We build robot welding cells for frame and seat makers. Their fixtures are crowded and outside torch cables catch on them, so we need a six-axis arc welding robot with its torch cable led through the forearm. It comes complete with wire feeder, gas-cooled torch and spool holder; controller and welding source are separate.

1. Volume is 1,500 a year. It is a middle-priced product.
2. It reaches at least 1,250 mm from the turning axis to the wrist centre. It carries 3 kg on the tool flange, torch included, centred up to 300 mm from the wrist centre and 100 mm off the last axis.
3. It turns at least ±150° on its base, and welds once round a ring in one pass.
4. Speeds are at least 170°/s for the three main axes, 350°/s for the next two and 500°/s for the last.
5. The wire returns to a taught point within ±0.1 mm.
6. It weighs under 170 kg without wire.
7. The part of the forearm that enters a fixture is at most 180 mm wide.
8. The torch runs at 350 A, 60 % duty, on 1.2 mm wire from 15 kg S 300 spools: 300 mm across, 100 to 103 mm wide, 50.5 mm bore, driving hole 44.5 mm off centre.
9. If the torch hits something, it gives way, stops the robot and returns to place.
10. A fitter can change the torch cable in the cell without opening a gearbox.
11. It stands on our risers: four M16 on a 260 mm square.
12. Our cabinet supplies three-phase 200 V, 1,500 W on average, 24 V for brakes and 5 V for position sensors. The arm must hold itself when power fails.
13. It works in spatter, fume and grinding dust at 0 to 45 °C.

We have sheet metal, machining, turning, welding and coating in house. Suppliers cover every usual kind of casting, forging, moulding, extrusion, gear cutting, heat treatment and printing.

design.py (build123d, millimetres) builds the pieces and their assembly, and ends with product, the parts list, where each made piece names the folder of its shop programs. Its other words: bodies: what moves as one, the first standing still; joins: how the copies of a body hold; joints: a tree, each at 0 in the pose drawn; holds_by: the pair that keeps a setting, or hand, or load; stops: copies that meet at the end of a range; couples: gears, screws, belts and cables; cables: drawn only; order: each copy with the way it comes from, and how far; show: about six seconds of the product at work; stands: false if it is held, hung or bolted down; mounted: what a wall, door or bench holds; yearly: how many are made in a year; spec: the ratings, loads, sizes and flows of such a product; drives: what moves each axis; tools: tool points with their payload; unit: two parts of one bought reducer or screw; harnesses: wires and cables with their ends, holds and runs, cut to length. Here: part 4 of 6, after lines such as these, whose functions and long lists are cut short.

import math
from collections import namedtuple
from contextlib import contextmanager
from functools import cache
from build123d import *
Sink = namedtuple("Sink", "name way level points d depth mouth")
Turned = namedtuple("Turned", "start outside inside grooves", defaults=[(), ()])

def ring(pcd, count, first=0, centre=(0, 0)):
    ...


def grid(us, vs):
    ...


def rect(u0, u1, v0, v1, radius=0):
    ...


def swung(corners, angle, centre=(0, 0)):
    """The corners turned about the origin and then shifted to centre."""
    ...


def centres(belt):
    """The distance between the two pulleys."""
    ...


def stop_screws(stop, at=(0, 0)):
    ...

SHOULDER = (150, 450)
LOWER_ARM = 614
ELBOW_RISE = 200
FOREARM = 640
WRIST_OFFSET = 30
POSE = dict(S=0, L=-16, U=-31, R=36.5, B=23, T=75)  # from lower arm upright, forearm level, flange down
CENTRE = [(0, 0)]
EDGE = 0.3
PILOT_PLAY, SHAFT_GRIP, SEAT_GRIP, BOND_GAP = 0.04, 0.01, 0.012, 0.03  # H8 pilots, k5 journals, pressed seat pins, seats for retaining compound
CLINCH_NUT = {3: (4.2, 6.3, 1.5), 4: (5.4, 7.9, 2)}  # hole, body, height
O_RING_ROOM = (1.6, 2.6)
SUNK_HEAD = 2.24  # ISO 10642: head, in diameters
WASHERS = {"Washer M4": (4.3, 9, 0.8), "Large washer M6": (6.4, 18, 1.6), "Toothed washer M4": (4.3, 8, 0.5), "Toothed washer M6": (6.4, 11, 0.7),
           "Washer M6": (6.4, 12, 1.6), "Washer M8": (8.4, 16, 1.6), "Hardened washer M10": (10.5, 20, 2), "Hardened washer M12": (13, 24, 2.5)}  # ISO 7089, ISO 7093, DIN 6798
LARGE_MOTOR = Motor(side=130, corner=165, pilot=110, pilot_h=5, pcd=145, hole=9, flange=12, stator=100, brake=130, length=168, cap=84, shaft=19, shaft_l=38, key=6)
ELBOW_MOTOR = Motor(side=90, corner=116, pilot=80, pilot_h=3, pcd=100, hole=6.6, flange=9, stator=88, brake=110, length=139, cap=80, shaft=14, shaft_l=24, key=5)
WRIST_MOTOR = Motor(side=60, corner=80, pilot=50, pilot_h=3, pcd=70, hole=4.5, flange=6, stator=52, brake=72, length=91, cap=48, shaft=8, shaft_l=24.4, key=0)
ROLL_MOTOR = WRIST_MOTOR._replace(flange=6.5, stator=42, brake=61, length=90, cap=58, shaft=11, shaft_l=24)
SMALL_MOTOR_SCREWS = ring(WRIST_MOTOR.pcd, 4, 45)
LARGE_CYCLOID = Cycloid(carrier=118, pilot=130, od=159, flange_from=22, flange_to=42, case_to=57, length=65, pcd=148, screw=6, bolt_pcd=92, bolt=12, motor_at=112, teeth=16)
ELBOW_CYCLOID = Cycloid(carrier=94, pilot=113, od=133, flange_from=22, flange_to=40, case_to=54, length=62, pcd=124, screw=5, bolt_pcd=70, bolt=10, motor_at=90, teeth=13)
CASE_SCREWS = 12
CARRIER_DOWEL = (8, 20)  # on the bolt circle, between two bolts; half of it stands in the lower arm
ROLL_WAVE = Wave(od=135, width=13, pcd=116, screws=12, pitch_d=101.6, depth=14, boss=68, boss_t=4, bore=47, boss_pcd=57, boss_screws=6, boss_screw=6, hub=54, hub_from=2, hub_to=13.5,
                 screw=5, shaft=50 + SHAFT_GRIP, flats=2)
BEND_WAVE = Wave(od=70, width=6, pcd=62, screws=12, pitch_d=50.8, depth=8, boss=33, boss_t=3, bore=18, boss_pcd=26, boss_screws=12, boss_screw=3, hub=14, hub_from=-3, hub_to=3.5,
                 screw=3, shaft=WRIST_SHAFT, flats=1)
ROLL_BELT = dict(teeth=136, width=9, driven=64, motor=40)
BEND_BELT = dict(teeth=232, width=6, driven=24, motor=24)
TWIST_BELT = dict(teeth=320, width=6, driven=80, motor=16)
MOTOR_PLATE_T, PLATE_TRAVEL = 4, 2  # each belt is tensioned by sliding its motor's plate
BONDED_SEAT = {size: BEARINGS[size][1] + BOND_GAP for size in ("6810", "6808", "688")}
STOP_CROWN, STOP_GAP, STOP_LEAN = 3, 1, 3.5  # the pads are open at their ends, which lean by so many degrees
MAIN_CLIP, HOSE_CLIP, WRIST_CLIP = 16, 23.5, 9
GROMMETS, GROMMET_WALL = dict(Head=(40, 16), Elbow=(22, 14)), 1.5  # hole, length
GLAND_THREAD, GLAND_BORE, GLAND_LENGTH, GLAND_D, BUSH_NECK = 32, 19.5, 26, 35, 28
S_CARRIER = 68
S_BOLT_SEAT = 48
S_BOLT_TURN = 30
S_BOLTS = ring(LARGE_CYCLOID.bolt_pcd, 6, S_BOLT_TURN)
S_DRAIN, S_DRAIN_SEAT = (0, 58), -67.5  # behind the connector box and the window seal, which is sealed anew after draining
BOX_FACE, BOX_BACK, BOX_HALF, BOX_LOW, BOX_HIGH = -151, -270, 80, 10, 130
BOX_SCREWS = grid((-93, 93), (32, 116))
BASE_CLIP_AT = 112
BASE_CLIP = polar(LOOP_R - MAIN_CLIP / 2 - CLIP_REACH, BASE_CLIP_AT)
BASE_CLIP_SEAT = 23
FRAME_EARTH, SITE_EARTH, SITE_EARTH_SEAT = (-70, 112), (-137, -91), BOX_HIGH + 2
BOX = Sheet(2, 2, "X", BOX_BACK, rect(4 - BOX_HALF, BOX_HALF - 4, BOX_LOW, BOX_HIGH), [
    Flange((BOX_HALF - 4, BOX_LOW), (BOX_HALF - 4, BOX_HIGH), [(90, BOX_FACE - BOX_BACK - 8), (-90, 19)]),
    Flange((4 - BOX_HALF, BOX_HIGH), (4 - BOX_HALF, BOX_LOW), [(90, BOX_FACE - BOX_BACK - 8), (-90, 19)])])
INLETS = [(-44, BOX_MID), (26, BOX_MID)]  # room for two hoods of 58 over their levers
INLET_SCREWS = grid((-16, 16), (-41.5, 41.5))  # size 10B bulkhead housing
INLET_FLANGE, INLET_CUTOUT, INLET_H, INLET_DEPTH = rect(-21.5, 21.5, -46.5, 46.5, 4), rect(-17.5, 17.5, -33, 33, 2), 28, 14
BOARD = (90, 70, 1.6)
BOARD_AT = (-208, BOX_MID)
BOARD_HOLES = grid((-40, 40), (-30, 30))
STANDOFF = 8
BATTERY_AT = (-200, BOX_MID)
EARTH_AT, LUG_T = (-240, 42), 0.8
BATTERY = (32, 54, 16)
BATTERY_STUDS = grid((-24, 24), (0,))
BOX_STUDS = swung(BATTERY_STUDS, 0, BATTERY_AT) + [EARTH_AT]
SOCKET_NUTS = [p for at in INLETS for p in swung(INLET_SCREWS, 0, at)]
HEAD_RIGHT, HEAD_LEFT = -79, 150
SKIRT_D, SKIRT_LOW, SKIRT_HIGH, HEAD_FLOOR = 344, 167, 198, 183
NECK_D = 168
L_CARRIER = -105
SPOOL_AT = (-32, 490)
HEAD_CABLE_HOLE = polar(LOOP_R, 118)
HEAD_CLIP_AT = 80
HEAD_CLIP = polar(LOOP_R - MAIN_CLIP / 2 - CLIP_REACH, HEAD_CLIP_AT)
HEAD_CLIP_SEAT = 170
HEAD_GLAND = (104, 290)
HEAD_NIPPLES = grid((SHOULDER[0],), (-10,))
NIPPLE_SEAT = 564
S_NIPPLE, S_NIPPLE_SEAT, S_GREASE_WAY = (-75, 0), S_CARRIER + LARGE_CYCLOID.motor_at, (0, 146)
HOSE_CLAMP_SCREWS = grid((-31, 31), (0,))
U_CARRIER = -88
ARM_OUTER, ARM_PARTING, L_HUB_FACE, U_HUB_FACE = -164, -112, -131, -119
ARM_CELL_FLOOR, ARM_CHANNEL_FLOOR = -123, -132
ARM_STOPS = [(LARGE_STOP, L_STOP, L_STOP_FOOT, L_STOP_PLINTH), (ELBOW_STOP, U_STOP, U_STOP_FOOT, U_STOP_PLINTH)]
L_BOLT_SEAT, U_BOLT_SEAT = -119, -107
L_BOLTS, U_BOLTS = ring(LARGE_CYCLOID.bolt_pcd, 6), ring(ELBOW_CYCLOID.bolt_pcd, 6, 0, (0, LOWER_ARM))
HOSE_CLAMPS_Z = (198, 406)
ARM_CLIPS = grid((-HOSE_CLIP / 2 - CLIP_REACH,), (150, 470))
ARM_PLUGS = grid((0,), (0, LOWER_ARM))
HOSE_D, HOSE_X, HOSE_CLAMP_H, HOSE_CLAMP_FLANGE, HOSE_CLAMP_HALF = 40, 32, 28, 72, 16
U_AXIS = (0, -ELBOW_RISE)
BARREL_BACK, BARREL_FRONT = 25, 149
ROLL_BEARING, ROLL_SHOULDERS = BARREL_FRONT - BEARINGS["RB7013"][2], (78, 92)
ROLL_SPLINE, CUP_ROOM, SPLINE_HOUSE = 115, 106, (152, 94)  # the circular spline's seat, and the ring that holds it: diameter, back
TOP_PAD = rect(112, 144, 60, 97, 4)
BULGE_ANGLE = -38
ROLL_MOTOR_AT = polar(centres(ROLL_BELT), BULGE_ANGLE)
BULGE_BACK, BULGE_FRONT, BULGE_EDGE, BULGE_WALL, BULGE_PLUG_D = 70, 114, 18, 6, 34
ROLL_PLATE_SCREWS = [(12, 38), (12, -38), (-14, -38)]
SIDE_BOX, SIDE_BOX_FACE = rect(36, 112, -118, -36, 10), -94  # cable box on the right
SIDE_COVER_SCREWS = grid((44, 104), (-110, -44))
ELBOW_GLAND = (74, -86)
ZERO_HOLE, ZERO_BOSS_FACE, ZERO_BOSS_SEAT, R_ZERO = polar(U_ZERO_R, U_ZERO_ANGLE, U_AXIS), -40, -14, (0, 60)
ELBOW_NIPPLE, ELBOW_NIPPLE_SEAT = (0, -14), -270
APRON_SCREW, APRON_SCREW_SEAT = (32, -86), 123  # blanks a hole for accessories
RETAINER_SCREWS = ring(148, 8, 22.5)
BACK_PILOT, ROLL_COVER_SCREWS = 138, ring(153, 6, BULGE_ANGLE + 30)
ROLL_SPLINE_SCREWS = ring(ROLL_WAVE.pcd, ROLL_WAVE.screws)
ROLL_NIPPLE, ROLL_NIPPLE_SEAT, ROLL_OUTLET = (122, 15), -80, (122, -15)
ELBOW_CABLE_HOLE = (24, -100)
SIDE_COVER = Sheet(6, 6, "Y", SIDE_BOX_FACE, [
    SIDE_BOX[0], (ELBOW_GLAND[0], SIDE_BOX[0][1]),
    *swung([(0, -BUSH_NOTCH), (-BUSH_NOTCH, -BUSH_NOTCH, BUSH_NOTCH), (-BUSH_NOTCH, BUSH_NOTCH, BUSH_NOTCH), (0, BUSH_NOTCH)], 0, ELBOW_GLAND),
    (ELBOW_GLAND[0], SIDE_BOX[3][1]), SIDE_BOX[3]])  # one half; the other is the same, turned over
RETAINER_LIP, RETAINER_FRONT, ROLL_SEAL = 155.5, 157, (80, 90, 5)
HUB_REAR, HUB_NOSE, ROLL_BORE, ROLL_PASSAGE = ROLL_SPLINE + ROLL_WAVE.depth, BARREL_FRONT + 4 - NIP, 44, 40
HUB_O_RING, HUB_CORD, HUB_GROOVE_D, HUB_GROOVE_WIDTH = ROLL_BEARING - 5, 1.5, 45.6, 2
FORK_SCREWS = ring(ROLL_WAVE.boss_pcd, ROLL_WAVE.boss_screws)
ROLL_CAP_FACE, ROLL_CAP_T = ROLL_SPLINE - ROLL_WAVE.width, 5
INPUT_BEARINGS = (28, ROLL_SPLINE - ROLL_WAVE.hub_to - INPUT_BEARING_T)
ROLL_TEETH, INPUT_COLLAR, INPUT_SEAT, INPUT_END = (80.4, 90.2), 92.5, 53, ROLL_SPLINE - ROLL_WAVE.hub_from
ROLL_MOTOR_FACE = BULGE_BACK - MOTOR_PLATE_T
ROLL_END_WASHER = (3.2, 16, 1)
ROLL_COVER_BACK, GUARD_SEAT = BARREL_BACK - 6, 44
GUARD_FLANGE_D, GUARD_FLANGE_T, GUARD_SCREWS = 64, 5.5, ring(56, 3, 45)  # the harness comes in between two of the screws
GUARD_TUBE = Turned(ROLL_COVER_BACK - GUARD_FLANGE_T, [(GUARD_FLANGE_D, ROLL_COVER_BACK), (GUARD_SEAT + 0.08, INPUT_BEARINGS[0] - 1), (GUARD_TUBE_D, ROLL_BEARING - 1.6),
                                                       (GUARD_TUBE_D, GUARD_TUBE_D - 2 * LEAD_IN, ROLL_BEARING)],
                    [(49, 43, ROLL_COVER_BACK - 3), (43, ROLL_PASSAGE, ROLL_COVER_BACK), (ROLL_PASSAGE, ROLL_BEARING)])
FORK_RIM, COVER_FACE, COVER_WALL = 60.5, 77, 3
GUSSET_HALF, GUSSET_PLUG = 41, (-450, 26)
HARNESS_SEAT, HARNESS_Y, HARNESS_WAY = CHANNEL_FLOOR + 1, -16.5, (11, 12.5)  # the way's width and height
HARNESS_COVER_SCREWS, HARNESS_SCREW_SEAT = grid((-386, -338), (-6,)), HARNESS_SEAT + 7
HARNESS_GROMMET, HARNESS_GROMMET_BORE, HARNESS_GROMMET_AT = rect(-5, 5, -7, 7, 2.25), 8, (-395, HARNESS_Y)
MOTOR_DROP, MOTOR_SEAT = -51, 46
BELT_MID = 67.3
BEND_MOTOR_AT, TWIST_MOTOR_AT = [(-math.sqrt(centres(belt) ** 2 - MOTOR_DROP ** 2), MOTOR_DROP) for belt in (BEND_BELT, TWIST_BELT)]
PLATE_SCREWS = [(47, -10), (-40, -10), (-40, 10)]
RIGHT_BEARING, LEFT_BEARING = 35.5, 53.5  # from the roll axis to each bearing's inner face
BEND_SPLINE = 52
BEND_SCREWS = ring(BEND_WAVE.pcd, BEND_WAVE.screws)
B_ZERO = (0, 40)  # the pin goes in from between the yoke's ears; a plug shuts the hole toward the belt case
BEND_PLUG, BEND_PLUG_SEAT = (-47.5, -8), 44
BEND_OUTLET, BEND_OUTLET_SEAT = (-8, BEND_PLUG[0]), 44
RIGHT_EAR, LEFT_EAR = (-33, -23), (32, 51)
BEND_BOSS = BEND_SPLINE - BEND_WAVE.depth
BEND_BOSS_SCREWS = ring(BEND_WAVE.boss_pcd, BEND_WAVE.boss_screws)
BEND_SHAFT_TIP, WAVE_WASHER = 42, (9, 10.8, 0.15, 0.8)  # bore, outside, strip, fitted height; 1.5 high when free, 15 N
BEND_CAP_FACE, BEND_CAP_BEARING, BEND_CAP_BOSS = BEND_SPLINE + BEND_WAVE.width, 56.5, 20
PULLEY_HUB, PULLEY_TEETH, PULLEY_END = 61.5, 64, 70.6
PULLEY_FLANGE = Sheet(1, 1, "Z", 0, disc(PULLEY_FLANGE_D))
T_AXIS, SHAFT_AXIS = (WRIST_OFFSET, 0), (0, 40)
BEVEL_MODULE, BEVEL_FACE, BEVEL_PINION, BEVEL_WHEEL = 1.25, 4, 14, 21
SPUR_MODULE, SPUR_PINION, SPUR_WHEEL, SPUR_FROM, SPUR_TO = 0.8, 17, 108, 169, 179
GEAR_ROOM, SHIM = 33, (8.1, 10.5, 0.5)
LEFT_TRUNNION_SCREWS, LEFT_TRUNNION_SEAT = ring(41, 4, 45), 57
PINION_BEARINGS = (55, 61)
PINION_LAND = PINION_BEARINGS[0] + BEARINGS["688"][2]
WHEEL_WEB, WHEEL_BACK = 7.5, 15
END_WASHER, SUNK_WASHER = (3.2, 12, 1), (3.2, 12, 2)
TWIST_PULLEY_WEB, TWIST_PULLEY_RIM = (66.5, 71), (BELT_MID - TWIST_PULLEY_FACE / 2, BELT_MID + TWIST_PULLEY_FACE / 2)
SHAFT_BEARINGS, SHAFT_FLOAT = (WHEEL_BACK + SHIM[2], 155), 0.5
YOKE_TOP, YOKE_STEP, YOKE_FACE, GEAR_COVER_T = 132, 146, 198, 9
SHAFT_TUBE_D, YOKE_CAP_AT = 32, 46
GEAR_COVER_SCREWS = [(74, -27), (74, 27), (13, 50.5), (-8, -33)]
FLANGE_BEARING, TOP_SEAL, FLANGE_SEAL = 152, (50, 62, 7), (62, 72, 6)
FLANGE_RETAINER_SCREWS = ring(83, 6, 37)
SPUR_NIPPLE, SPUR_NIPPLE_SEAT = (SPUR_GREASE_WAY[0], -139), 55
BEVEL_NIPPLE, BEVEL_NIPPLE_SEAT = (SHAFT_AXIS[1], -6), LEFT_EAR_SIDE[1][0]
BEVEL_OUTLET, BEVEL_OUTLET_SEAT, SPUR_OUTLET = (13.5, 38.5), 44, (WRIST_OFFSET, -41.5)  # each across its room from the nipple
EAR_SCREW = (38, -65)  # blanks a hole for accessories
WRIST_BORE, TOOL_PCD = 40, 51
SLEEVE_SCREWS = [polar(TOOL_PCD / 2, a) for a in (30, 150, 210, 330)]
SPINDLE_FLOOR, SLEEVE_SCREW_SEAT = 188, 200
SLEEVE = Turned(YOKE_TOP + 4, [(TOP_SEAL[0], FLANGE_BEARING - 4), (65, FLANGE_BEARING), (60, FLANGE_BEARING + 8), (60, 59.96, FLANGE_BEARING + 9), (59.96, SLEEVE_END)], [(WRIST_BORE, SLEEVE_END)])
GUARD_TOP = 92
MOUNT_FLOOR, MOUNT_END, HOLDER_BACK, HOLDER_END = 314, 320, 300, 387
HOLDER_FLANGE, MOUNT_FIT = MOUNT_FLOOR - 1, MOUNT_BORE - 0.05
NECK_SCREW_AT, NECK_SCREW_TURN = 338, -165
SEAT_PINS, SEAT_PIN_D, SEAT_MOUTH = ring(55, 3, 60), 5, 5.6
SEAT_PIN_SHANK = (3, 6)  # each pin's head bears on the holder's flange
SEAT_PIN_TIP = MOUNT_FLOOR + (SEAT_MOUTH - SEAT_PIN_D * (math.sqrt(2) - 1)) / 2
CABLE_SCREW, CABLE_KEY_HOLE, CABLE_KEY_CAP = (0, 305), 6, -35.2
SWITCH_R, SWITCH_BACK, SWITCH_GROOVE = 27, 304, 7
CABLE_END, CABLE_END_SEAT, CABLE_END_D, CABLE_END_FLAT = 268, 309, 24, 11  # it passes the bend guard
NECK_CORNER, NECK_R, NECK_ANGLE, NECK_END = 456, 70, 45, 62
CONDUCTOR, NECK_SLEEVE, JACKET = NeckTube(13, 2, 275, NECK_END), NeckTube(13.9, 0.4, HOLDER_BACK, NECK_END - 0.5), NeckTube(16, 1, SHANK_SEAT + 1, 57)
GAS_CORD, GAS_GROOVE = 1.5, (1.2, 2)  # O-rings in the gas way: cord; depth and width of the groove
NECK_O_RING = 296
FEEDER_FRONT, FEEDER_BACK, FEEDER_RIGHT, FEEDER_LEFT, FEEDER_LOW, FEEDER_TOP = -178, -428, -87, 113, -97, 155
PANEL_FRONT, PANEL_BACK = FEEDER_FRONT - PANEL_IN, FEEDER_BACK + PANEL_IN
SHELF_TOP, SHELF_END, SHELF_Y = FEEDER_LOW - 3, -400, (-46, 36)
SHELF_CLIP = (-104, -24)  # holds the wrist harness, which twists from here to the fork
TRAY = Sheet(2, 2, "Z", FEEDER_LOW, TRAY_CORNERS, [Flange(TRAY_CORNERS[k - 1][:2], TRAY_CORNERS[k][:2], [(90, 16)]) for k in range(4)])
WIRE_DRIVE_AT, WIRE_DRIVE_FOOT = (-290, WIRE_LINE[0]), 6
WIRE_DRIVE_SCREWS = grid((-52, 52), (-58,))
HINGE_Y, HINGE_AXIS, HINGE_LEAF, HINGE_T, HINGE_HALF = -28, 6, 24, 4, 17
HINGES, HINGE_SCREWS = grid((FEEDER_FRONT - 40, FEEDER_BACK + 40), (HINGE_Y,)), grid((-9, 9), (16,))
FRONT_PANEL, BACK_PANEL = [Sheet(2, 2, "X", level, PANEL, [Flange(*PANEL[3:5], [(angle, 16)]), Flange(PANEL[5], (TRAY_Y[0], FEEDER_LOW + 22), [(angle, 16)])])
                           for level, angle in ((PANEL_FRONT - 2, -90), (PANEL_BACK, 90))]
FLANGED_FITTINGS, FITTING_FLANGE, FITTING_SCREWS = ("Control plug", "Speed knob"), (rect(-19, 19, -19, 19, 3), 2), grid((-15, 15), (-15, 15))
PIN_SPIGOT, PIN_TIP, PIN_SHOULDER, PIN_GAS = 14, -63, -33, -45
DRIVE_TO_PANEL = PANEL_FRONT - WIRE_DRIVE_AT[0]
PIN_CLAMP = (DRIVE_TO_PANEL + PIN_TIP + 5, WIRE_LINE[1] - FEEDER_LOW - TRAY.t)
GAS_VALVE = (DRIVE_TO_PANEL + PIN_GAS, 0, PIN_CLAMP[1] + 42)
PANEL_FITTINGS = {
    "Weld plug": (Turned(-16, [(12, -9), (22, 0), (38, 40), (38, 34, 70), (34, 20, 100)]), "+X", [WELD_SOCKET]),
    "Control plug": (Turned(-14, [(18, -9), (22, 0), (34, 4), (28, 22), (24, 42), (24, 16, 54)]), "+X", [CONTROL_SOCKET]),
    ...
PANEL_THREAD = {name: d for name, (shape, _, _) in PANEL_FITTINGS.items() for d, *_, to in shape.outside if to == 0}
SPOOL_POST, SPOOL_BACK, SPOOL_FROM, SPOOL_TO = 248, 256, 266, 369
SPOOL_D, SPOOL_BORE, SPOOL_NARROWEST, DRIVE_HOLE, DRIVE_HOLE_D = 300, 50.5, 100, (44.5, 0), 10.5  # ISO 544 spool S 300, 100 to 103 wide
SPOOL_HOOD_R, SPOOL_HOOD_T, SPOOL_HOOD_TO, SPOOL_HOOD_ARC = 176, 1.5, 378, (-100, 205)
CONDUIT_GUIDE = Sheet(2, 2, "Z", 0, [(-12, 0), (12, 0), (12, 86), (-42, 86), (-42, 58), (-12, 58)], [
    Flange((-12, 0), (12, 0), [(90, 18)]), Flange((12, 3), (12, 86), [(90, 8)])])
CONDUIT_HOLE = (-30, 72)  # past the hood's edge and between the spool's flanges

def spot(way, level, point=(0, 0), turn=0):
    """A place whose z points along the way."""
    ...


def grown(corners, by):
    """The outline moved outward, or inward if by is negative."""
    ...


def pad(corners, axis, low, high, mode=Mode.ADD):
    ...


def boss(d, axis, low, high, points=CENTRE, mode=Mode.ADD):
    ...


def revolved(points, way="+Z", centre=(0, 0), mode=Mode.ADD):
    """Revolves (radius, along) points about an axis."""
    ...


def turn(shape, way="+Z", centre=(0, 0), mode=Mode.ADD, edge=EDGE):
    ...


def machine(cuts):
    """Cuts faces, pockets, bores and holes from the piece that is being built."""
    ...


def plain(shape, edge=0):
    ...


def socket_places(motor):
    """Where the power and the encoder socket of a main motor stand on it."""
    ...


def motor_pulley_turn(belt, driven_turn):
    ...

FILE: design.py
def hose_clamp():
    """A square body on a foot, between two wide, flared flanges with bell mouths."""
    rim, bore, half = HOSE_CLAMP_FLANGE / 2, HOSE_D / 2 + 0.25, HOSE_CLAMP_HALF
    with BuildPart() as clamp:
        revolved([(0, -half), (rim, -half), (rim, 1.5 - half), (24, 6 - half), (24, half - 6), (rim, half - 1.5), (rim, half), (0, half)], "+Y", (0, HOSE_CLAMP_H))
        pad([(-25, 0), (25, 0), (25, HOSE_CLAMP_H + 25, 10), (-25, HOSE_CLAMP_H + 25, 10)], "Y", 1 - half, half - 1)
        pad(rect(-37, 37, -12, 12, 4), "Z", 0, 6)
        split(bisect_by=Plane.XY)
        revolved([(0, -half), (bore + 4, -half), (bore, 7 - half), (bore, half - 7), (bore + 4, half), (0, half)], "+Y", (0, HOSE_CLAMP_H), Mode.SUBTRACT)
        boss(5.5, "Z", 0, 6, HOSE_CLAMP_SCREWS, Mode.SUBTRACT)
    return clamp.part

def conduit_seat():
    """The bore of a split fitting, and the seam between its halves."""
    boss(GLAND_BORE, "Z", -GLAND_LENGTH, 4, mode=Mode.SUBTRACT)
    boss(HOSE_CLIP, "Z", 4, GLAND_LENGTH, mode=Mode.SUBTRACT)
    for angle in (0, 180):
        pad(swung(rect(GLAND_D / 2 - 0.5, GLAND_D, -0.2, 0.2), angle), "Z", 0, GLAND_LENGTH, Mode.SUBTRACT)


def hose_gland():
    with BuildPart() as gland:
        turn(Turned(-9, [(GLAND_THREAD, 0), (GLAND_D, GLAND_LENGTH)]), edge=1)
        with BuildSketch():
            RegularPolygon(20, 6, major_radius=False)
        extrude(amount=7)
        conduit_seat()
    return gland.part


def hose_bush():
    with BuildPart() as bush:
        turn(Turned(-SIDE_COVER.t - 3, [(GLAND_D, -SIDE_COVER.t - 0.2), (BUSH_NECK, 0), (GLAND_D, GLAND_LENGTH)]), edge=0.5)
        conduit_seat()
    return bush.part


def grommet(d, length):
    return plain(Turned(0, [(d, length)], [(d - 2 * GROMMET_WALL, length)]), 0.5)


def harness_grommet():
    with BuildPart() as insert:
        pad(HARNESS_GROMMET, "Z", 0, HARNESS_WAY[1])
        boss(HARNESS_GROMMET_BORE, "X", -10, 10, [(0, HARNESS_WAY[1] / 2)], Mode.SUBTRACT)
    return insert.part


def clinch_nut(d):
    hole, body, height = CLINCH_NUT[d]
    return plain(Turned(-0.9, [(hole, 0), (body, height)], [(d, height)]))


def lock_nut():
    with BuildPart() as nut:
        with BuildSketch():
            RegularPolygon(3.5, 6, major_radius=False)
        extrude(amount=3.2)
        turn(Turned(3.2, [(6.6, 5.6, 5)]), edge=0)
        Hole(2)
    return nut.part


def panel_nut(d):
    with BuildPart() as nut:
        with BuildSketch():
            RegularPolygon(d / 2 + 2.5, 6, major_radius=False)
            Circle(d / 2, mode=Mode.SUBTRACT)
        extrude(amount=4)
    return nut.part


def grease_nipple(d):
    with BuildPart() as nipple:
        revolved([(0, -5.5), (d / 2, -5.5), (d / 2, 0), (2.8, 4), (2.2, 7), (3.4, 9, 1.5), (2, 11), (0, 11)])
        with BuildSketch():
            RegularPolygon((d + 1) / 2, 6, major_radius=False)
        extrude(amount=3.5)
    return nipple.part


def inlet_socket():
    with BuildPart() as socket:
        pad(INLET_FLANGE, "Z", 0, 4)
        boss(4.5, "Z", 0, 4, INLET_SCREWS, Mode.SUBTRACT)
        pad(rect(-21.5, 21.5, -36, 36, 5), "Z", 4, INLET_H)
        pad(grown(INLET_CUTOUT, -0.5), "Z", -INLET_DEPTH, 0)
        boss(5, "X", -25, 25, grid((-20, 20), (16,)))
        pad(grown(INLET_CUTOUT, -0.5), "Z", 12, INLET_H, Mode.SUBTRACT)
        boss(1.6, "Z", 12, 22, grid(range(-10, 11, 4), range(-21, 22, 7)))
    return socket.part


def battery_pack():
    with BuildPart() as pack:
        pad(rect(-30, 30, -7, 7, 3), "Z", 0, 2)
        pad(rect(-BATTERY[0] / 2, BATTERY[0] / 2, 0, BATTERY[2], 7), "Y", -BATTERY[1] / 2, BATTERY[1] / 2)
        boss(4.5, "Z", 0, 2, BATTERY_STUDS, Mode.SUBTRACT)
    return pack.part


def end_cap(d, height):
    with BuildPart() as cap:
        turn(Turned(-height, [(d, 0)]))
        boss(d - 3, "Z", -height, -1.5, mode=Mode.SUBTRACT)
    return cap.part


def bend_guard():
    """The ribbed guard in the wrist's bore, through which the torch cable runs freely."""
    ribs = [step for z in range(GUARD_TOP + 4, GUARD_TOP + 24, 7) for step in ((36, z), (30, z + 3))]
    return plain(Turned(GUARD_TOP, [*ribs, (36, SLEEVE.start - 2), (43, SLEEVE.start), (WRIST_BORE, SLEEVE.start + 14)], [(30, 26, GUARD_TOP + 3), (26, SLEEVE.start + 14)]), 0.8)


def cable_end():
    """The torch cable's end: a sheathed plug whose sprung contact bands grip the neck's conductor, with a notch for its set screw."""
    depth, width = GAS_GROOVE
    with BuildPart() as socket:
        turn(Turned(CABLE_END, [(CABLE_END_D - 0.05, CABLE_END_SEAT)],
                    [(8, CONDUCTOR.start - 1), (CONDUCTOR.d, NECK_O_RING - width / 2), (CONDUCTOR.d + 2 * depth, NECK_O_RING + width / 2), (CONDUCTOR.d + 0.1, NECK_SLEEVE.start - 1),
                     (NECK_SLEEVE.d + 0.4, CABLE_END_SEAT)]), edge=0.2)
        pad(swung(rect(-8, 8, -2.7, 2.7), 0, CABLE_SCREW), "Y", -CABLE_END_D, -CABLE_END_FLAT, Mode.SUBTRACT)
    return socket.part


def seat_pin():
    r, length = (SEAT_PIN_SHANK[0] + SEAT_GRIP) / 2, SEAT_PIN_SHANK[1]
    ball, tip = SEAT_PIN_D / 2, SEAT_PIN_TIP - HOLDER_FLANGE
    with BuildPart() as pin:
        revolved([(0, -length), (r - EDGE, -length), (r, EDGE - length), (r, 0), (ball, 0), (ball, tip, ball), (0, tip)])
    return pin.part


def collision_switch():
    """Its plunger, at z = 0, is drawn pressed in."""
    return plain(Turned(0, [(1.6, MOUNT_FLOOR - HOLDER_FLANGE), (4, MOUNT_FLOOR - SWITCH_BACK)]))


def wire_drive():
    """Four-roll drive: foot, plate, gear motor, rolls, pressure arms, current block and gas valve; the wire runs along x."""
    wire, gear = PIN_CLAMP[1], PIN_CLAMP[1] - 50
    with BuildPart() as drive:
        pad(rect(-60, 60, -66, -8, 3), "Z", 0, WIRE_DRIVE_FOOT)
        pad([(-60, 0), (60, 0), (60, wire + 34, 10), (30, wire + 56, 10), (-30, wire + 56, 10), (-60, wire + 34, 10)], "Y", -20, -8)
        boss(76, "Y", -72, -20, [(0, gear)])
        boss(58, "Z", gear + 10, gear + 140, [(-8, -51)])
        boss(30, "Y", -8, 6, grid((-20, 20), (wire - 15.5, wire + 15.5)))
        boss(42, "Y", -8, 0, [(0, gear)])
        boss(14, "Z", wire + 22, wire + 62, grid((-44, 44), (-3,)))
        for low, high in ((38, DRIVE_TO_PANEL + PIN_SHOULDER), (-60, -44)):
            pad(rect(low, high, -8, 15), "Z", wire - 12, wire + 12)
        boss(15, "Z", wire + 12, GAS_VALVE[2], [GAS_VALVE])
        boss(3, "Z", wire, GAS_VALVE[2], [GAS_VALVE], Mode.SUBTRACT)
        boss(3, "X", -60, 60, [(0, wire)], Mode.SUBTRACT)
        boss(PIN_SPIGOT + 0.1, "X", DRIVE_TO_PANEL + PIN_TIP - 0.5, DRIVE_TO_PANEL + PIN_SHOULDER, [(0, wire)], Mode.SUBTRACT)
        boss(6, "Y", 0, 15, [PIN_CLAMP], Mode.SUBTRACT)
        boss(5, "Z", 0, WIRE_DRIVE_FOOT, WIRE_DRIVE_SCREWS, Mode.SUBTRACT)
    return drive.part


def power_pin():
    with BuildPart() as pin:
        turn(PANEL_FITTINGS["Power pin"][0], edge=0)
        boss(3, "Y", -PIN_SPIGOT, PIN_SPIGOT, [(0, PIN_GAS)], Mode.SUBTRACT)
    return pin.part


def flanged_fitting(name):
    corners, thickness = FITTING_FLANGE
    with BuildPart() as fitting:
        turn(PANEL_FITTINGS[name][0], edge=0)
        pad(corners, "Z", 0, thickness)
        boss(3.4, "Z", 0, thickness, FITTING_SCREWS, Mode.SUBTRACT)
    return fitting.part


def hinge_leaf(with_pin):
    """A leaf toward +y, with the outer knuckles and the pin, or with the middle knuckle."""
    axis = [(0, HINGE_AXIS)]
    with BuildPart() as leaf:
        pad([(-HINGE_HALF, 6), (HINGE_HALF, 6), (HINGE_HALF, HINGE_LEAF, 4), (-HINGE_HALF, HINGE_LEAF, 4)], "Z", 0, HINGE_T)
        for low, high in ((-HINGE_HALF, -8.2), (8.2, HINGE_HALF)) if with_pin else ((-8, 8),):
            pad(rect(low, high, 1, 6), "Z", 0, HINGE_T)
            boss(11, "X", low, high, axis)
        boss(4 if with_pin else 4.1, "X", -9, 9, axis, Mode.ADD if with_pin else Mode.SUBTRACT)
        machine([Sink("screws", "+Z", HINGE_T, HINGE_SCREWS, 4.5, HINGE_T, 4 * SUNK_HEAD)])
    return leaf.part


def wire_spool():
    with BuildPart() as spool:
        turn(Turned(SPOOL_FROM, [(SPOOL_D, SPOOL_FROM + 6), (270, SPOOL_TO - 6), (SPOOL_D, SPOOL_TO)], [(SPOOL_BORE, SPOOL_TO)]), edge=1)
        revolved(rect(40, 98, SPOOL_TO - 40, SPOOL_TO), mode=Mode.SUBTRACT)
        revolved(rect(40, 98, SPOOL_FROM, SPOOL_FROM + 40), mode=Mode.SUBTRACT)
        with BuildSketch(Plane.XY.offset(SPOOL_FROM + 2)):
            with PolarLocations(69, 6):
                Rectangle(62, 4)
        extrude(amount=SPOOL_TO - SPOOL_FROM - 4)
        boss(DRIVE_HOLE_D + 6, "Z", SPOOL_FROM, SPOOL_FROM + 40, [DRIVE_HOLE])
        boss(DRIVE_HOLE_D, "Z", SPOOL_FROM, SPOOL_FROM + 25, [DRIVE_HOLE], Mode.SUBTRACT)
    return spool.part



BASE = Rot(0, 0, -90)
HEAD = BASE * Rot(0, 0, POSE["S"])
ARM = HEAD * Pos(SHOULDER[0], 0, SHOULDER[1]) * Rot(0, POSE["L"], 0)
ELBOW = ARM * Pos(0, 0, LOWER_ARM) * Rot(0, -POSE["U"], 0) * Pos(0, 0, ELBOW_RISE)
FORK = ELBOW * Pos(FOREARM, 0, 0) * Rot(POSE["R"], 0, 0)
YOKE = FORK * Rot(0, -POSE["B"], 0)
FLANGE = YOKE * spot("-Z", 0, T_AXIS, POSE["T"])
NECK = FLANGE * Pos(0, 0, NECK_CORNER) * Rot(0, -NECK_ANGLE, 0)
TORCH = FLANGE * Rot(0, 0, NECK_SCREW_TURN)
ROLL = ELBOW * spot("+X", 0)
ROLLED = ROLL * Rot(0, 0, POSE["R"])
SPOOL = HEAD * spot("+Y", 0, SPOOL_AT)
GEARS = dict(S=HEAD * spot("+Z", S_CARRIER, turn=90), L=HEAD * spot("+Y", L_CARRIER, SHOULDER, 90), U=ELBOW * spot("+Y", U_CARRIER, U_AXIS, 90))
CARRIERS = dict(S=BASE * spot("+Z", S_CARRIER, turn=S_BOLT_TURN), L=ARM * spot("+Y", L_CARRIER), U=ARM * spot("+Y", U_CARRIER, (0, LOWER_ARM)))
MAIN_DRIVES = dict(S=("Large", LARGE_CYCLOID, LARGE_MOTOR), L=("Large", LARGE_CYCLOID, LARGE_MOTOR), U=("Elbow", ELBOW_CYCLOID, ELBOW_MOTOR))
PLUG_TURNS = dict(S=(180, 180), L=(0, 0), U=(180, 180))
PLATES = dict(R=ROLL * Pos(*ROLL_MOTOR_AT, ROLL_MOTOR_FACE), B=FORK * spot("-Y", -MOTOR_SEAT, BEND_MOTOR_AT, 180), T=FORK * spot("+Y", MOTOR_SEAT, TWIST_MOTOR_AT))
MOTORS = {axis: GEARS[axis] * Pos(0, 0, gear.motor_at) for axis, (_, gear, _) in MAIN_DRIVES.items()}
MOTORS |= dict(R=ELBOW * spot("-X", ROLL_MOTOR_FACE, ROLL_MOTOR_AT, 90), B=PLATES["B"] * Rot(180, 0, 0), T=PLATES["T"] * Rot(180, 0, 0))
PLUGS = {axis: [MOTORS[axis] * place * Rot(0, 0, angle) for place, angle in zip(socket_places(motor), PLUG_TURNS[axis])] for axis, (_, _, motor) in MAIN_DRIVES.items()}

# Gears and belts stand tooth in gap.
MESH_ANGLE = math.degrees(math.atan2(-SHAFT_AXIS[1], -WRIST_OFFSET))
SHAFT_TURN = MESH_ANGLE + 180 + 180 / SPUR_PINION + (MESH_ANGLE - POSE["T"]) * SPUR_WHEEL / SPUR_PINION
PINION_TURN = 90 - (SHAFT_TURN + 90) * BEVEL_WHEEL / BEVEL_PINION + 180 / BEVEL_PINION
SHAFT = YOKE * spot("-Z", 0, SHAFT_AXIS, SHAFT_TURN)
PINION = YOKE * spot("+Y", 0, turn=PINION_TURN)
TWIST_LINE = math.degrees(math.atan2(-MOTOR_DROP, TWIST_MOTOR_AT[0]))
TWIST_PULLEY_TURN = PINION_TURN - POSE["B"] - TWIST_LINE
BELTS = dict(R=ROLL * Rot(0, 0, BULGE_ANGLE), B=FORK * spot("-Y", 0, turn=math.degrees(math.atan2(MOTOR_DROP, BEND_MOTOR_AT[0]))), T=FORK * spot("+Y", 0, turn=TWIST_LINE))
MOTOR_PULLEYS = {axis: BELTS[axis] * Pos(centres(belt), 0, 0) * Rot(0, 0, motor_pulley_turn(belt, angle))
                 for axis, belt, angle in (("R", ROLL_BELT, 0), ("B", BEND_BELT, 0), ("T", TWIST_BELT, TWIST_PULLEY_TURN))}

CLIPS = dict(base=BASE * spot("+Z", BASE_CLIP_SEAT, BASE_CLIP, BASE_CLIP_AT), head=HEAD * spot("-Z", HEAD_CLIP_SEAT, HEAD_CLIP, -HEAD_CLIP_AT),
             low=ARM * spot("-Y", ARM_CHANNEL_FLOOR, ARM_CLIPS[0]), high=ARM * spot("-Y", ARM_CHANNEL_FLOOR, ARM_CLIPS[1]),
             shelf=ELBOW * spot("+Z", SHELF_TOP, SHELF_CLIP, 90))
FORK_GROMMET = FORK * spot("+Z", HARNESS_SEAT, HARNESS_GROMMET_AT)
GLANDS = dict(head=HEAD * spot("-Y", HEAD_RIGHT, HEAD_GLAND), elbow=ELBOW * spot("-Y", SIDE_BOX_FACE - SIDE_COVER.t, ELBOW_GLAND))
HOSE_BRACKETS = [ARM * spot("-Y", ARM_OUTER, (0, z)) for z in HOSE_CLAMPS_Z]
INLET_PLACES = [BASE * spot("-X", BOX_BACK, at) for at in INLETS]
BOARD_PLACE = BASE * spot("-Y", BOX_HALF - STANDOFF, BOARD_AT)
BATTERY_PLACE = BASE * spot("+Y", BOX.t - BOX_HALF, BATTERY_AT)
EARTH, FRAME_EARTH_PLACE = BASE * spot("+Y", BOX.t - BOX_HALF, EARTH_AT), BASE * spot("-X", BOX_FACE, FRAME_EARTH)
BOX_LUG, FRAME_LUG = [WASHERS[f"Toothed washer M{d}"][2] for d in (4, 6)]
WIRE_DRIVE = ELBOW * spot("+Z", FEEDER_LOW + TRAY.t, WIRE_DRIVE_AT)
GUIDE = SPOOL * Rot(0, 0, SPOOL_HOOD_ARC[0] + 5) * spot("+X", SPOOL_HOOD_R + SPOOL_HOOD_T, (0, SPOOL_HOOD_TO - 100))
COUPLING = GUIDE * Pos(*CONDUIT_HOLE, CONDUIT_GUIDE.t)


# ---- Order of assembly: each step gives its copies a place and a body
# Reducer, trunnion and shaft-end screws are class 12.9 and take threadlocker, as do the guard tube's, the torch mount's and the spool axle's.
# Motor flanges, carrier faces, plugs and every screw that opens into a grease room take liquid sealant.

places, bodies, joins, order = {}, {"base": []}, [], []
benches = [order]


def point(frame, *local):
    return [round(v, 3) for v in (frame * Pos(*local)).position]


def toward(frame, way):
    return [round(v, 6) for v in Plane(frame * spot(way, 0)).z_dir]


def moves(frame, *legs):
    return [[length * v for v in toward(frame, way)] for way, length in legs]


def copy(piece, body, place):
    places.setdefault(piece, []).append(place)
    name = f"{piece}-{len(places[piece])}"
    bodies.setdefault(body, []).append(name)
    return name


def put(copies, frame, way, travel=120, **more):
    benches[-1].append({"put": copies, "from": toward(frame, way), "travel": travel, **more} if benches[-1] else {"put": copies})
    return copies


def fit(piece, body, place, way="+Z", travel=120, pressed_to=None, glued_to=None, **more):
    name, = put([copy(piece, body, place)], place, way, travel, **more)
    joins.extend([name, other, join] for other, join in ((pressed_to, "press"), (glued_to, "glue")) if other)
    return name


def screw(piece, body, frame, way, level, points=CENTRE, travel=90, **more):
    return put([copy(piece, body, frame * spot(way, level, p)) for p in points], frame, way, travel, **more)


def clinch(piece, sheet, body, frame, way, level, points, travel=20):
    joins.extend([name, sheet, "press"] for name in screw(piece, body, frame, way, level, points, travel))


def bearing(size, place, way, inner, outer):
    """Inner and outer are each a body and the copy that the ring is seated on, or None if it floats; glue is retaining compound."""
    rings = [copy(f"Bearing {size} {side}", body, place) for side, (body, _) in (("inner", inner), ("outer", outer))]
    joins.extend([name, seat, join] for name, (_, seat), join in zip(rings, (inner, outer), ("press", "glue" if size in BONDED_SEAT else "press")) if seat)
    put(rings, place, way, 170)


@contextmanager
def bench(name, frame, way, travel, **more):
    """What is fitted inside is built aside, and then put on as one."""
    benches.append([])
    yield
    steps = benches.pop()
    order.append({"group": name, "steps": steps})
    put(["@" + name], frame, way, travel, **more)


def motor_unit(size, axis, body, rotor):
    parts = [copy(f"{size} motor {part}", body, MOTORS[axis]) for part in ("stator", "brake", "encoder")]
    return put(parts + [copy(f"{size} motor rotor", axis + " rotor", rotor)], MOTORS[axis], "+Z")


def cycloid_unit(axis, body, other, case_screw):
    size, gear, _ = MAIN_DRIVES[axis]
    fit(f"{size} O-ring", body, GEARS[axis] * Pos(0, 0, gear.flange_to + O_RING_ROOM[1] / 2), "-Z")
    put([copy(f"{size} reducer case", body, GEARS[axis]), copy(f"{size} reducer carrier", other, CARRIERS[axis])], GEARS[axis], "-Z")
    screw(case_screw, body, GEARS[axis], "-Z", gear.flange_from, ring(gear.pcd, CASE_SCREWS))


def main_motor(axis, body, end_screw, flange_screw, **more):
    size, gear, motor = MAIN_DRIVES[axis]
    with bench(axis + " motor", MOTORS[axis], "+Z", 260, **more):
        motor_unit(size, axis, body, MOTORS[axis])
        fit(f"{size} reducer input gear", axis + " rotor", GEARS[axis], "-Z")
        screw(end_screw, axis + " rotor", GEARS[axis], "-Z", gear.length - 9)
    screw(flange_screw, body, MOTORS[axis], "+Z", motor.flange, ring(motor.pcd, 4, 45), 150, **{"path": [[0, 0, 185], point(HEAD, -75, 0, 0), [0, 0, 300]]} if more else {})
    for place in PLUGS[axis]:
        fit("Motor plug", body, place, travel=14)


def carrier_dowel(axis, carrier):
    fit("Carrier dowel", "lower arm", CARRIERS[axis] * Pos(0, MAIN_DRIVES[axis][1].bolt_pcd / 2, -CARRIER_DOWEL[1] / 2), "-Z", pressed_to=carrier)


def arm_bolts(d, seat, points):
    """Hardened washers spread the bolts' preload over the cast seats."""
    name = f"Hardened washer M{d}"
    screw(name, "lower arm", ARM, "-Y", seat, points)
    screw(f"Screw M{d}x35", "lower arm", ARM, "-Y", seat - WASHERS[name][2], points)


def padded(piece, body, stop, place):
    top = stop.height + STOP_CROWN
    fit(piece, body, place, travel=30)
    screw("Washer M6", body, place, "+Z", top, stop_screws(stop), 30)
    screw("Screw M6x16", body, place, "+Z", top + WASHERS["Washer M6"][2], stop_screws(stop), 30)


def wrist_motor(axis, pulley_piece):
    rotor = MOTOR_PULLEYS[axis]
    with bench(axis + " motor", PLATES[axis], "+Z", 160):
        fit("Motor plate", "fork", PLATES[axis])
        motor_unit("Wrist", axis, "fork", rotor * spot("-Z", MOTOR_SEAT))
        screw("Screw M4x10", "fork", MOTORS[axis], "+Z", WRIST_MOTOR.flange, SMALL_MOTOR_SCREWS)
        fit(pulley_piece, axis + " rotor", rotor)
    screw("Screw M4x12", "fork", PLATES[axis], "+Z", MOTOR_PLATE_T, PLATE_SCREWS)


def pulley_end(body, place):
    fit("Pulley flange", body, place * Pos(0, 0, PULLEY_END))
    screw("Button screw M3x8", body, place, "+Z", PULLEY_END + PULLEY_FLANGE.t)


def panel_fitting(piece, **nut_way):
    _, way, points = PANEL_FITTINGS[piece]
    for at in points:
        place = ELBOW * spot(way, PANEL_FRONT if way == "+X" else PANEL_BACK, at)
        fit(piece, "elbow", place)
        if piece in FLANGED_FITTINGS:
            screw("Button screw M3x6", "elbow", place, "+Z", FITTING_FLANGE[1], FITTING_SCREWS)
        else:
            fit(f"Panel nut M{PANEL_THREAD[piece]}", "elbow", place * spot("-Z", -FRONT_PANEL.t), travel=90, **nut_way)


# Base, head and lower arm
fit("Base", "base", BASE)
with bench("head", BASE, "+Z", 200):
    fit("Head", "head", HEAD)
    screw("Plug screw M6x6", "head", HEAD, "-X", -NECK_D / 2 - 1, [S_GREASE_WAY], 110)
    cycloid_unit("S", "head", "base", "Screw M6x35")
    fit("Head grommet", "head", HEAD * spot("+Z", SKIRT_LOW + 1, HEAD_CABLE_HOLE), "-Z", pressed_to="Head-1")
    fit("Harness clip", "head", CLIPS["head"])
    screw("Screw M5x12", "head", CLIPS["head"], "+Z", 2)
head_on_base = order.pop()
fit("Harness clip", "base", CLIPS["base"], travel=200)
screw("Screw M5x12", "base", CLIPS["base"], "+Z", 2, travel=200)
order.append(head_on_base)
screw("Screw M12x40", "base", BASE, "-Z", S_BOLT_SEAT, S_BOLTS)
screw("Plug screw M10x10", "base", BASE, "-X", S_DRAIN_SEAT, [S_DRAIN], 110)
main_motor("S", "head", "Screw M5x30", "Screw M8x30", path=[[0, 0, 20], point(HEAD, -32, 7, 0), [0, 0, 140], point(HEAD, -30, 0, 10), [0, 0, 300]])
screw("Grease nipple", "head", HEAD, "+Z", S_NIPPLE_SEAT, [S_NIPPLE], 220)
cycloid_unit("L", "head", "lower arm", "Screw M6x35")
main_motor("L", "head", "Screw M5x30", "Screw M8x30")
screw("Grease nipple", "head", HEAD, "+Z", NIPPLE_SEAT, HEAD_NIPPLES)
fit("Hose gland", "head", GLANDS["head"])
carrier_dowel("L", "Large reducer carrier-2")
fit("Lower arm", "lower arm", ARM, "-Y")
arm_bolts(LARGE_CYCLOID.bolt, L_BOLT_SEAT, L_BOLTS)
screw("Plug screw M10x10", "lower arm", ARM, "-Y", L_HUB_FACE, ARM_PLUGS[:1])
for piece, (stop, at, foot, _) in zip(("Shoulder stop pad", "Elbow stop pad"), ARM_STOPS):
    padded(piece, "lower arm", stop, ARM * spot("+Y", foot, at))

# Elbow
with bench("elbow", ELBOW, "+Y", 150):
    fit("Elbow housing", "elbow", ELBOW)
    cycloid_unit("U", "elbow", "lower arm", "Screw M5x30")
    carrier_dowel("U", "Elbow reducer carrier-1")
    main_motor("U", "elbow", "Screw M4x25", "Screw M6x20")
    screw("Grease nipple", "elbow", ELBOW, "-Z", ELBOW_NIPPLE_SEAT, [ELBOW_NIPPLE])
    screw("Screw M6x12", "elbow", ELBOW, "+Y", ZERO_BOSS_SEAT, [ZERO_HOLE])  # blanks the shipping bracket's hole
    fit("Elbow grommet", "elbow", ELBOW * spot("+X", BARREL_BACK - 4, ELBOW_CABLE_HOLE), "-Z", 40, pressed_to="Elbow housing-1")
    screw("Wrist grease nipple", "elbow", ELBOW, "-Y", ROLL_NIPPLE_SEAT, [ROLL_NIPPLE])
    screw("Plug screw M6x6", "elbow", ELBOW, "+Z", TOP_PAD[2][1] - 1, [ROLL_OUTLET])
    screw("Button screw M4x6", "elbow", ELBOW, "+X", APRON_SCREW_SEAT, [APRON_SCREW])
    with bench("roll hub", ROLL, "+Z", 60):
        fit("Roll hub", "fork", ROLLED)
        fit("Hub O-ring", "fork", ROLLED * Pos(0, 0, HUB_O_RING), "-Z", 40)
        bearing("RB7013", ROLL * Pos(0, 0, ROLL_BEARING), "+Z", ("fork", "Roll hub-1"), ("elbow", "Elbow housing-1"))
    with bench("roll retainer", ROLL, "+Z", 60):
        fit("Roll retainer", "elbow", ROLL)
        fit("Roll seal", "elbow", ROLL * Pos(0, 0, RETAINER_LIP - ROLL_SEAL[2]), "-Z", pressed_to="Roll retainer-1")
    screw("Screw M5x12", "elbow", ROLL, "+Z", RETAINER_FRONT - 4.5, RETAINER_SCREWS)
arm_bolts(ELBOW_CYCLOID.bolt, U_BOLT_SEAT, U_BOLTS)
screw("Plug screw M10x10", "lower arm", ARM, "-Y", U_HUB_FACE, ARM_PLUGS[1:])

# Wrist
DOWN, RIGHT, LEFT = YOKE * spot("-Z", 0, T_AXIS), YOKE * spot("-Y", 0), YOKE * spot("+Y", 0)
RIGHT_TIP = FORK * spot("-Y", 0)

with bench("forearm", FORK, "+X", 100):
    fit("Fork", "fork", FORK)
    screw("Plug screw M12x12", "fork", FORK, "+Y", GUSSET_HALF + 4, [GUSSET_PLUG])
    screw("Plug screw M6x6", "fork", FORK, "+X", BEND_PLUG_SEAT, [BEND_PLUG])
    screw("Plug screw M6x6", "fork", FORK, "+Z", BEND_OUTLET_SEAT, [BEND_OUTLET])
    screw("Plug screw M5x5", "fork", FORK, "-Y", 0.5 - FORK_RIM, [B_ZERO])
    with bench("yoke", YOKE, "-Z", 200):
        fit("Yoke", "yoke", YOKE)
        fit("Sleeve seal", "yoke", DOWN * spot("-Z", YOKE_STEP), "-Z", pressed_to="Yoke-1")
        with bench("sleeve", DOWN, "+Z", 100):
            fit("Spindle sleeve", "flange", FLANGE)
            bearing("crossed roller", DOWN * Pos(0, 0, FLANGE_BEARING), "+Z", ("flange", "Spindle sleeve-1"), ("yoke", "Yoke-1"))
        with bench("twist shaft", SHAFT, "+Z", 220):
            fit("Twist shaft", "twist shaft", SHAFT)
            bearing("6800", SHAFT * Pos(0, 0, SHAFT_BEARINGS[1]), "-Z", ("twist shaft", "Twist shaft-1"), ("yoke", None))
        bearing("688", SHAFT * Pos(0, 0, SHAFT_BEARINGS[0]), "-Z", ("twist shaft", "Twist shaft-1"), ("yoke", "Yoke-1"))
        fit("Shim", "twist shaft", SHAFT * Pos(0, 0, WHEEL_BACK), "-Z")
        fit("Flange retainer", "yoke", YOKE * Pos(*T_AXIS, -FLANGE_BEARING - 12), "-Z")
        screw("Screw M3x10", "yoke", places["Flange retainer"][0], "-Z", 0, FLANGE_RETAINER_SCREWS)
        screw("Wrist grease nipple", "yoke", YOKE, "+Y", SPUR_NIPPLE_SEAT, [SPUR_NIPPLE])
        screw("Wrist grease nipple", "yoke", YOKE, "-X", BEVEL_NIPPLE_SEAT, [BEVEL_NIPPLE])
        screw("Plug screw M6x6", "yoke", YOKE, "+Z", BEVEL_OUTLET_SEAT, [BEVEL_OUTLET])
    fit("Bevel wheel", "twist shaft", SHAFT, "-Z", path=moves(YOKE, ("+Z", WHEEL_BACK - WHEEL_WEB), ("+Y", 120)))  # in from the side, then down over the shaft's tip
    fit("End washer", "twist shaft", SHAFT * spot("-Z", WHEEL_WEB))
    screw("Button screw M3x8", "twist shaft", SHAFT, "-Z", WHEEL_WEB - END_WASHER[2])
    fit("Yoke cap", "yoke", YOKE * spot("+Z", YOKE_CAP_AT, SHAFT_AXIS), pressed_to="Yoke-1")
    screw("Button screw M4x6", "yoke", YOKE, "+Y", LEFT_EAR[1], [EAR_SCREW])
    fit("Flange spindle", "flange", FLANGE)
    screw("Screw M4x20", "flange", FLANGE, "+Z", SLEEVE_SCREW_SEAT, SLEEVE_SCREWS)
    with bench("gear cover", DOWN, "+Z", 60):
        fit("Gear cover", "yoke", YOKE)
        fit("Flange seal", "yoke", DOWN * Pos(0, 0, YOKE_FACE + 1), "-Z", pressed_to="Gear cover-1")
        screw("Plug screw M6x6", "yoke", YOKE, "-Z", -YOKE_FACE - GEAR_COVER_T, [SPUR_OUTLET])
    screw("Screw M3x12", "yoke", YOKE, "-Z", 3 - YOKE_FACE - GEAR_COVER_T, GEAR_COVER_SCREWS)
    with bench("left trunnion", LEFT, "+Z", 60):
        fit("Left trunnion", "yoke", LEFT)
        fit("Trunnion shim", "yoke", LEFT * Pos(0, 0, LEFT_BEARING + 7), "-Z")
        bearing("6810", LEFT * Pos(0, 0, LEFT_BEARING), "-Z", ("yoke", "Left trunnion-1"), ("fork", "Fork-1"))
        seats = ("twist input", "Bevel pinion-1"), ("yoke", "Left trunnion-1")
        with bench("pinion", LEFT, "-Z", 60):
            fit("Bevel pinion", "twist input", PINION * Pos(0, 0, SHAFT_AXIS[1]))
            fit("Shim", "twist input", PINION * Pos(0, 0, PINION_BEARINGS[0] - SHIM[2]))
            bearing("688", LEFT * Pos(0, 0, PINION_BEARINGS[0]), "+Z", *seats)
        fit("Bearing spacer", "twist input", PINION * Pos(0, 0, PINION_LAND))
        bearing("688", LEFT * Pos(0, 0, PINION_BEARINGS[1]), "+Z", *seats)
    screw("Screw M3x12", "yoke", LEFT, "+Z", LEFT_TRUNNION_SEAT, LEFT_TRUNNION_SCREWS)
    fit("Shim", "twist input", PINION * Pos(0, 0, TWIST_PULLEY_WEB[0] - SHIM[2]))
    fit("Twist pulley", "twist input", PINION, glued_to="Bevel pinion-1")  # retaining compound on both flats
    fit("Sunk washer", "twist input", PINION * Pos(0, 0, TWIST_PULLEY_WEB[1]))
    screw("Sunk screw M3x8", "twist input", PINION, "+Z", TWIST_PULLEY_WEB[1] + SUNK_WASHER[2])
    with bench("right trunnion", RIGHT, "+Z", 60):
        fit("Right trunnion", "yoke", RIGHT)
        bearing("6808", RIGHT * Pos(0, 0, RIGHT_BEARING), "-Z", ("yoke", "Right trunnion-1"), ("fork", "Fork-1"))
    fit("Bend flexspline", "yoke", RIGHT * Pos(0, 0, BEND_SPLINE))
    screw("Screw M3x20", "yoke", RIGHT, "+Z", BEND_BOSS + BEND_WAVE.boss_t, BEND_BOSS_SCREWS)
    fit("Wave washer", "yoke", RIGHT * Pos(0, 0, BEND_SHAFT_TIP - WAVE_WASHER[3]))
    fit("Bend circular spline", "fork", RIGHT_TIP * Pos(0, 0, BEND_SPLINE))
    with bench("bend input", RIGHT_TIP, "+Z", 60):
        fit("Bend shaft", "bend input", BELTS["B"])
        bearing("688", RIGHT_TIP * Pos(0, 0, BEND_CAP_BEARING), "+Z", ("bend input", "Bend shaft-1"), ("fork", "Bend cap-1"))
        fit("Bend cap", "fork", RIGHT_TIP)
        fit("Bend wave generator", "bend input", BELTS["B"] * Pos(0, 0, BEND_SPLINE), "-Z", glued_to="Bend shaft-1")  # retaining compound on the flat
        bearing("685", RIGHT * Pos(0, 0, BEND_SHAFT_TIP), "-Z", ("bend input", "Bend shaft-1"), ("yoke", None))
    screw("Screw M3x16", "fork", RIGHT_TIP, "+Z", FORK_RIM, BEND_SCREWS)
    fit("Bend pulley", "bend input", BELTS["B"])

# Roll drive
fit("Roll flexspline", "fork", ROLLED * spot("-Z", ROLL_SPLINE))
screw("Screw M6x40", "fork", ROLLED, "-Z", HUB_REAR - ROLL_WAVE.boss_t, FORK_SCREWS, 160)
fit("Roll circular spline", "elbow", ROLL * spot("-Z", ROLL_SPLINE))
with bench("roll input", ROLL, "-Z", 120):
    fit("Roll sleeve", "roll input", BELTS["R"])
    bearing("6810", ROLL * Pos(0, 0, INPUT_BEARINGS[1]), "+Z", ("roll input", "Roll sleeve-1"), ("elbow", "Roll cap-1"))
    fit("Roll wave generator", "roll input", BELTS["R"] * spot("-Z", ROLL_SPLINE), "-Z", glued_to="Roll sleeve-1")  # retaining compound on both flats
    fit("Roll cap", "elbow", ROLL, "-Z")
    fit("Roll pulley", "roll input", BELTS["R"] * spot("-Z", INPUT_COLLAR), glued_to="Roll sleeve-1")
    bearing("6810", ROLL * Pos(0, 0, INPUT_BEARINGS[0]), "-Z", ("roll input", "Roll sleeve-1"), ("elbow", None))
screw("Screw M5x30", "elbow", ROLL, "-Z", ROLL_CAP_FACE - ROLL_CAP_T, ROLL_SPLINE_SCREWS, 120)
with bench("R motor", ROLL, "-Z", 120):
    fit("Roll motor plate", "elbow", PLATES["R"])
    motor_unit("Roll", "R", "elbow", MOTOR_PULLEYS["R"] * spot("-Z", ROLL_MOTOR_FACE))
    screw("Screw M4x10", "elbow", MOTORS["R"], "+Z", ROLL_MOTOR.flange, SMALL_MOTOR_SCREWS)
    fit("Roll motor pulley", "R rotor", MOTOR_PULLEYS["R"])
    fit("Pulley washer", "R rotor", MOTOR_PULLEYS["R"] * Pos(0, 0, ROLL_TEETH[1]))
    screw("Button screw M3x8", "R rotor", MOTOR_PULLEYS["R"], "+Z", ROLL_TEETH[1] + ROLL_END_WASHER[2])
# The slack belt is fed in through the barrel and hooked over the motor's pulley through the inspection hole; then the plate is drawn outward.
fit("Roll belt", "elbow", BELTS["R"] * Pos(0, 0, sum(ROLL_TEETH) / 2), "-Z", in_place="threaded")
screw("Screw M4x12", "elbow", PLATES["R"], "-Z", 0, ROLL_PLATE_SCREWS, 120)
fit("Inspection cap", "elbow", ELBOW * spot("+X", BULGE_FRONT, ROLL_MOTOR_AT), travel=30, pressed_to="Elbow housing-1")
with bench("roll cover", ROLL, "-Z", 140):
    fit("Roll cover", "elbow", ROLL)
    fit("Guard tube", "elbow", ROLL, "-Z", 140, pressed_to="Roll cover-1")
    screw("Screw M3x10", "elbow", ROLL, "-Z", GUARD_TUBE.start, GUARD_SCREWS)
screw("Screw M5x16", "elbow", ROLL, "-Z", ROLL_COVER_BACK, ROLL_COVER_SCREWS)
fit("Harness grommet", "fork", FORK_GROMMET)
fit("Harness cover", "fork", FORK)
screw("Screw M3x12", "fork", FORK, "+Z", HARNESS_SCREW_SEAT, HARNESS_COVER_SCREWS)

# Connector box, harness, wrist motors and covers
for place, lug in ((FRAME_EARTH_PLACE, LUG_T), (BASE * spot("+Z", SITE_EARTH_SEAT, SITE_EARTH), 0)):
    fit("Toothed washer M6", "base", place, travel=20)
    screw("Screw M6x12", "base", place, "+Z", FRAME_LUG + lug, travel=20)
# The window seal, the connector box's joint to the base and both its lids are bedded in silicone.
fit("Window seal", "base", BASE, "-X", glued_to="Base-1")
with bench("connector box", BASE, "-X", 100):
    fit("Connector box", "base", BASE)
    joins.extend([name, "Connector box-1", "press"] for name in put([copy("Standoff", "base", BOARD_PLACE * Pos(*p, -STANDOFF)) for p in BOARD_HOLES], BASE, "+Y"))
    studs = put([copy("Stud", "base", BASE * spot("+Y", -BOX_HALF, p)) for p in BOX_STUDS], BASE, "-Y")
    joins.extend([name, "Connector box-1", "press"] for name in studs)
    clinch("Clinch nut M4", "Connector box-1", "base", BASE, "+X", BOX_BACK + BOX.t, SOCKET_NUTS, 140)
    fit("Encoder board", "base", BOARD_PLACE, path=moves(BOARD_PLACE, ("+Z", 4), ("+Y", 120)))
    screw("Button screw M3x8", "base", BOARD_PLACE, "+Z", BOARD[2], BOARD_HOLES, 30)
    fit("Battery pack", "base", BATTERY_PLACE, path=[point(BASE, 0, 12, 0), [0, 0, 120]])
    screw("Lock nut", "base", BATTERY_PLACE, "+Z", 2, BATTERY_STUDS, 30)
    fit("Toothed washer M4", "base", EARTH, travel=30)
    screw("Lock nut", "base", EARTH, "+Z", BOX_LUG + LUG_T, travel=30)
    for place in INLET_PLACES:
        fit("Inlet socket", "base", place)
        screw("Button screw M4x8", "base", place, "+Z", 4, INLET_SCREWS)
screw("Screw M5x12", "base", BASE, "-X", BOX_FACE - BOX.t, BOX_SCREWS)
for place in (CLIPS["low"], CLIPS["high"]):
    LAST_BEFORE_PLUGGING = fit("Hose clip", "lower arm", place)
    screw("Screw M5x10", "lower arm", place, "+Z", 2)
with bench("elbow cover", ELBOW, "-Y", 20):  # closed round the conduit just clear of the housing
    fit("Hose bush", "elbow", GLANDS["elbow"])
    fit("Elbow cover", "elbow", ELBOW, "-X", 40)
    fit("Elbow cover", "elbow", ELBOW * Pos(2 * ELBOW_GLAND[0], 2 * SIDE_BOX_FACE - SIDE_COVER.t, 0) * Rot(0, 0, 180), "-X", 40)
screw("Screw M4x12", "elbow", ELBOW, "-Y", SIDE_BOX_FACE - SIDE_COVER.t, SIDE_COVER_SCREWS)
wrist_motor("B", "Bend pulley")
wrist_motor("T", "Twist motor pulley")
fit("Bend belt", "fork", BELTS["B"] * Pos(0, 0, BELT_MID))
fit("Twist belt", "fork", BELTS["T"] * Pos(0, 0, BELT_MID))
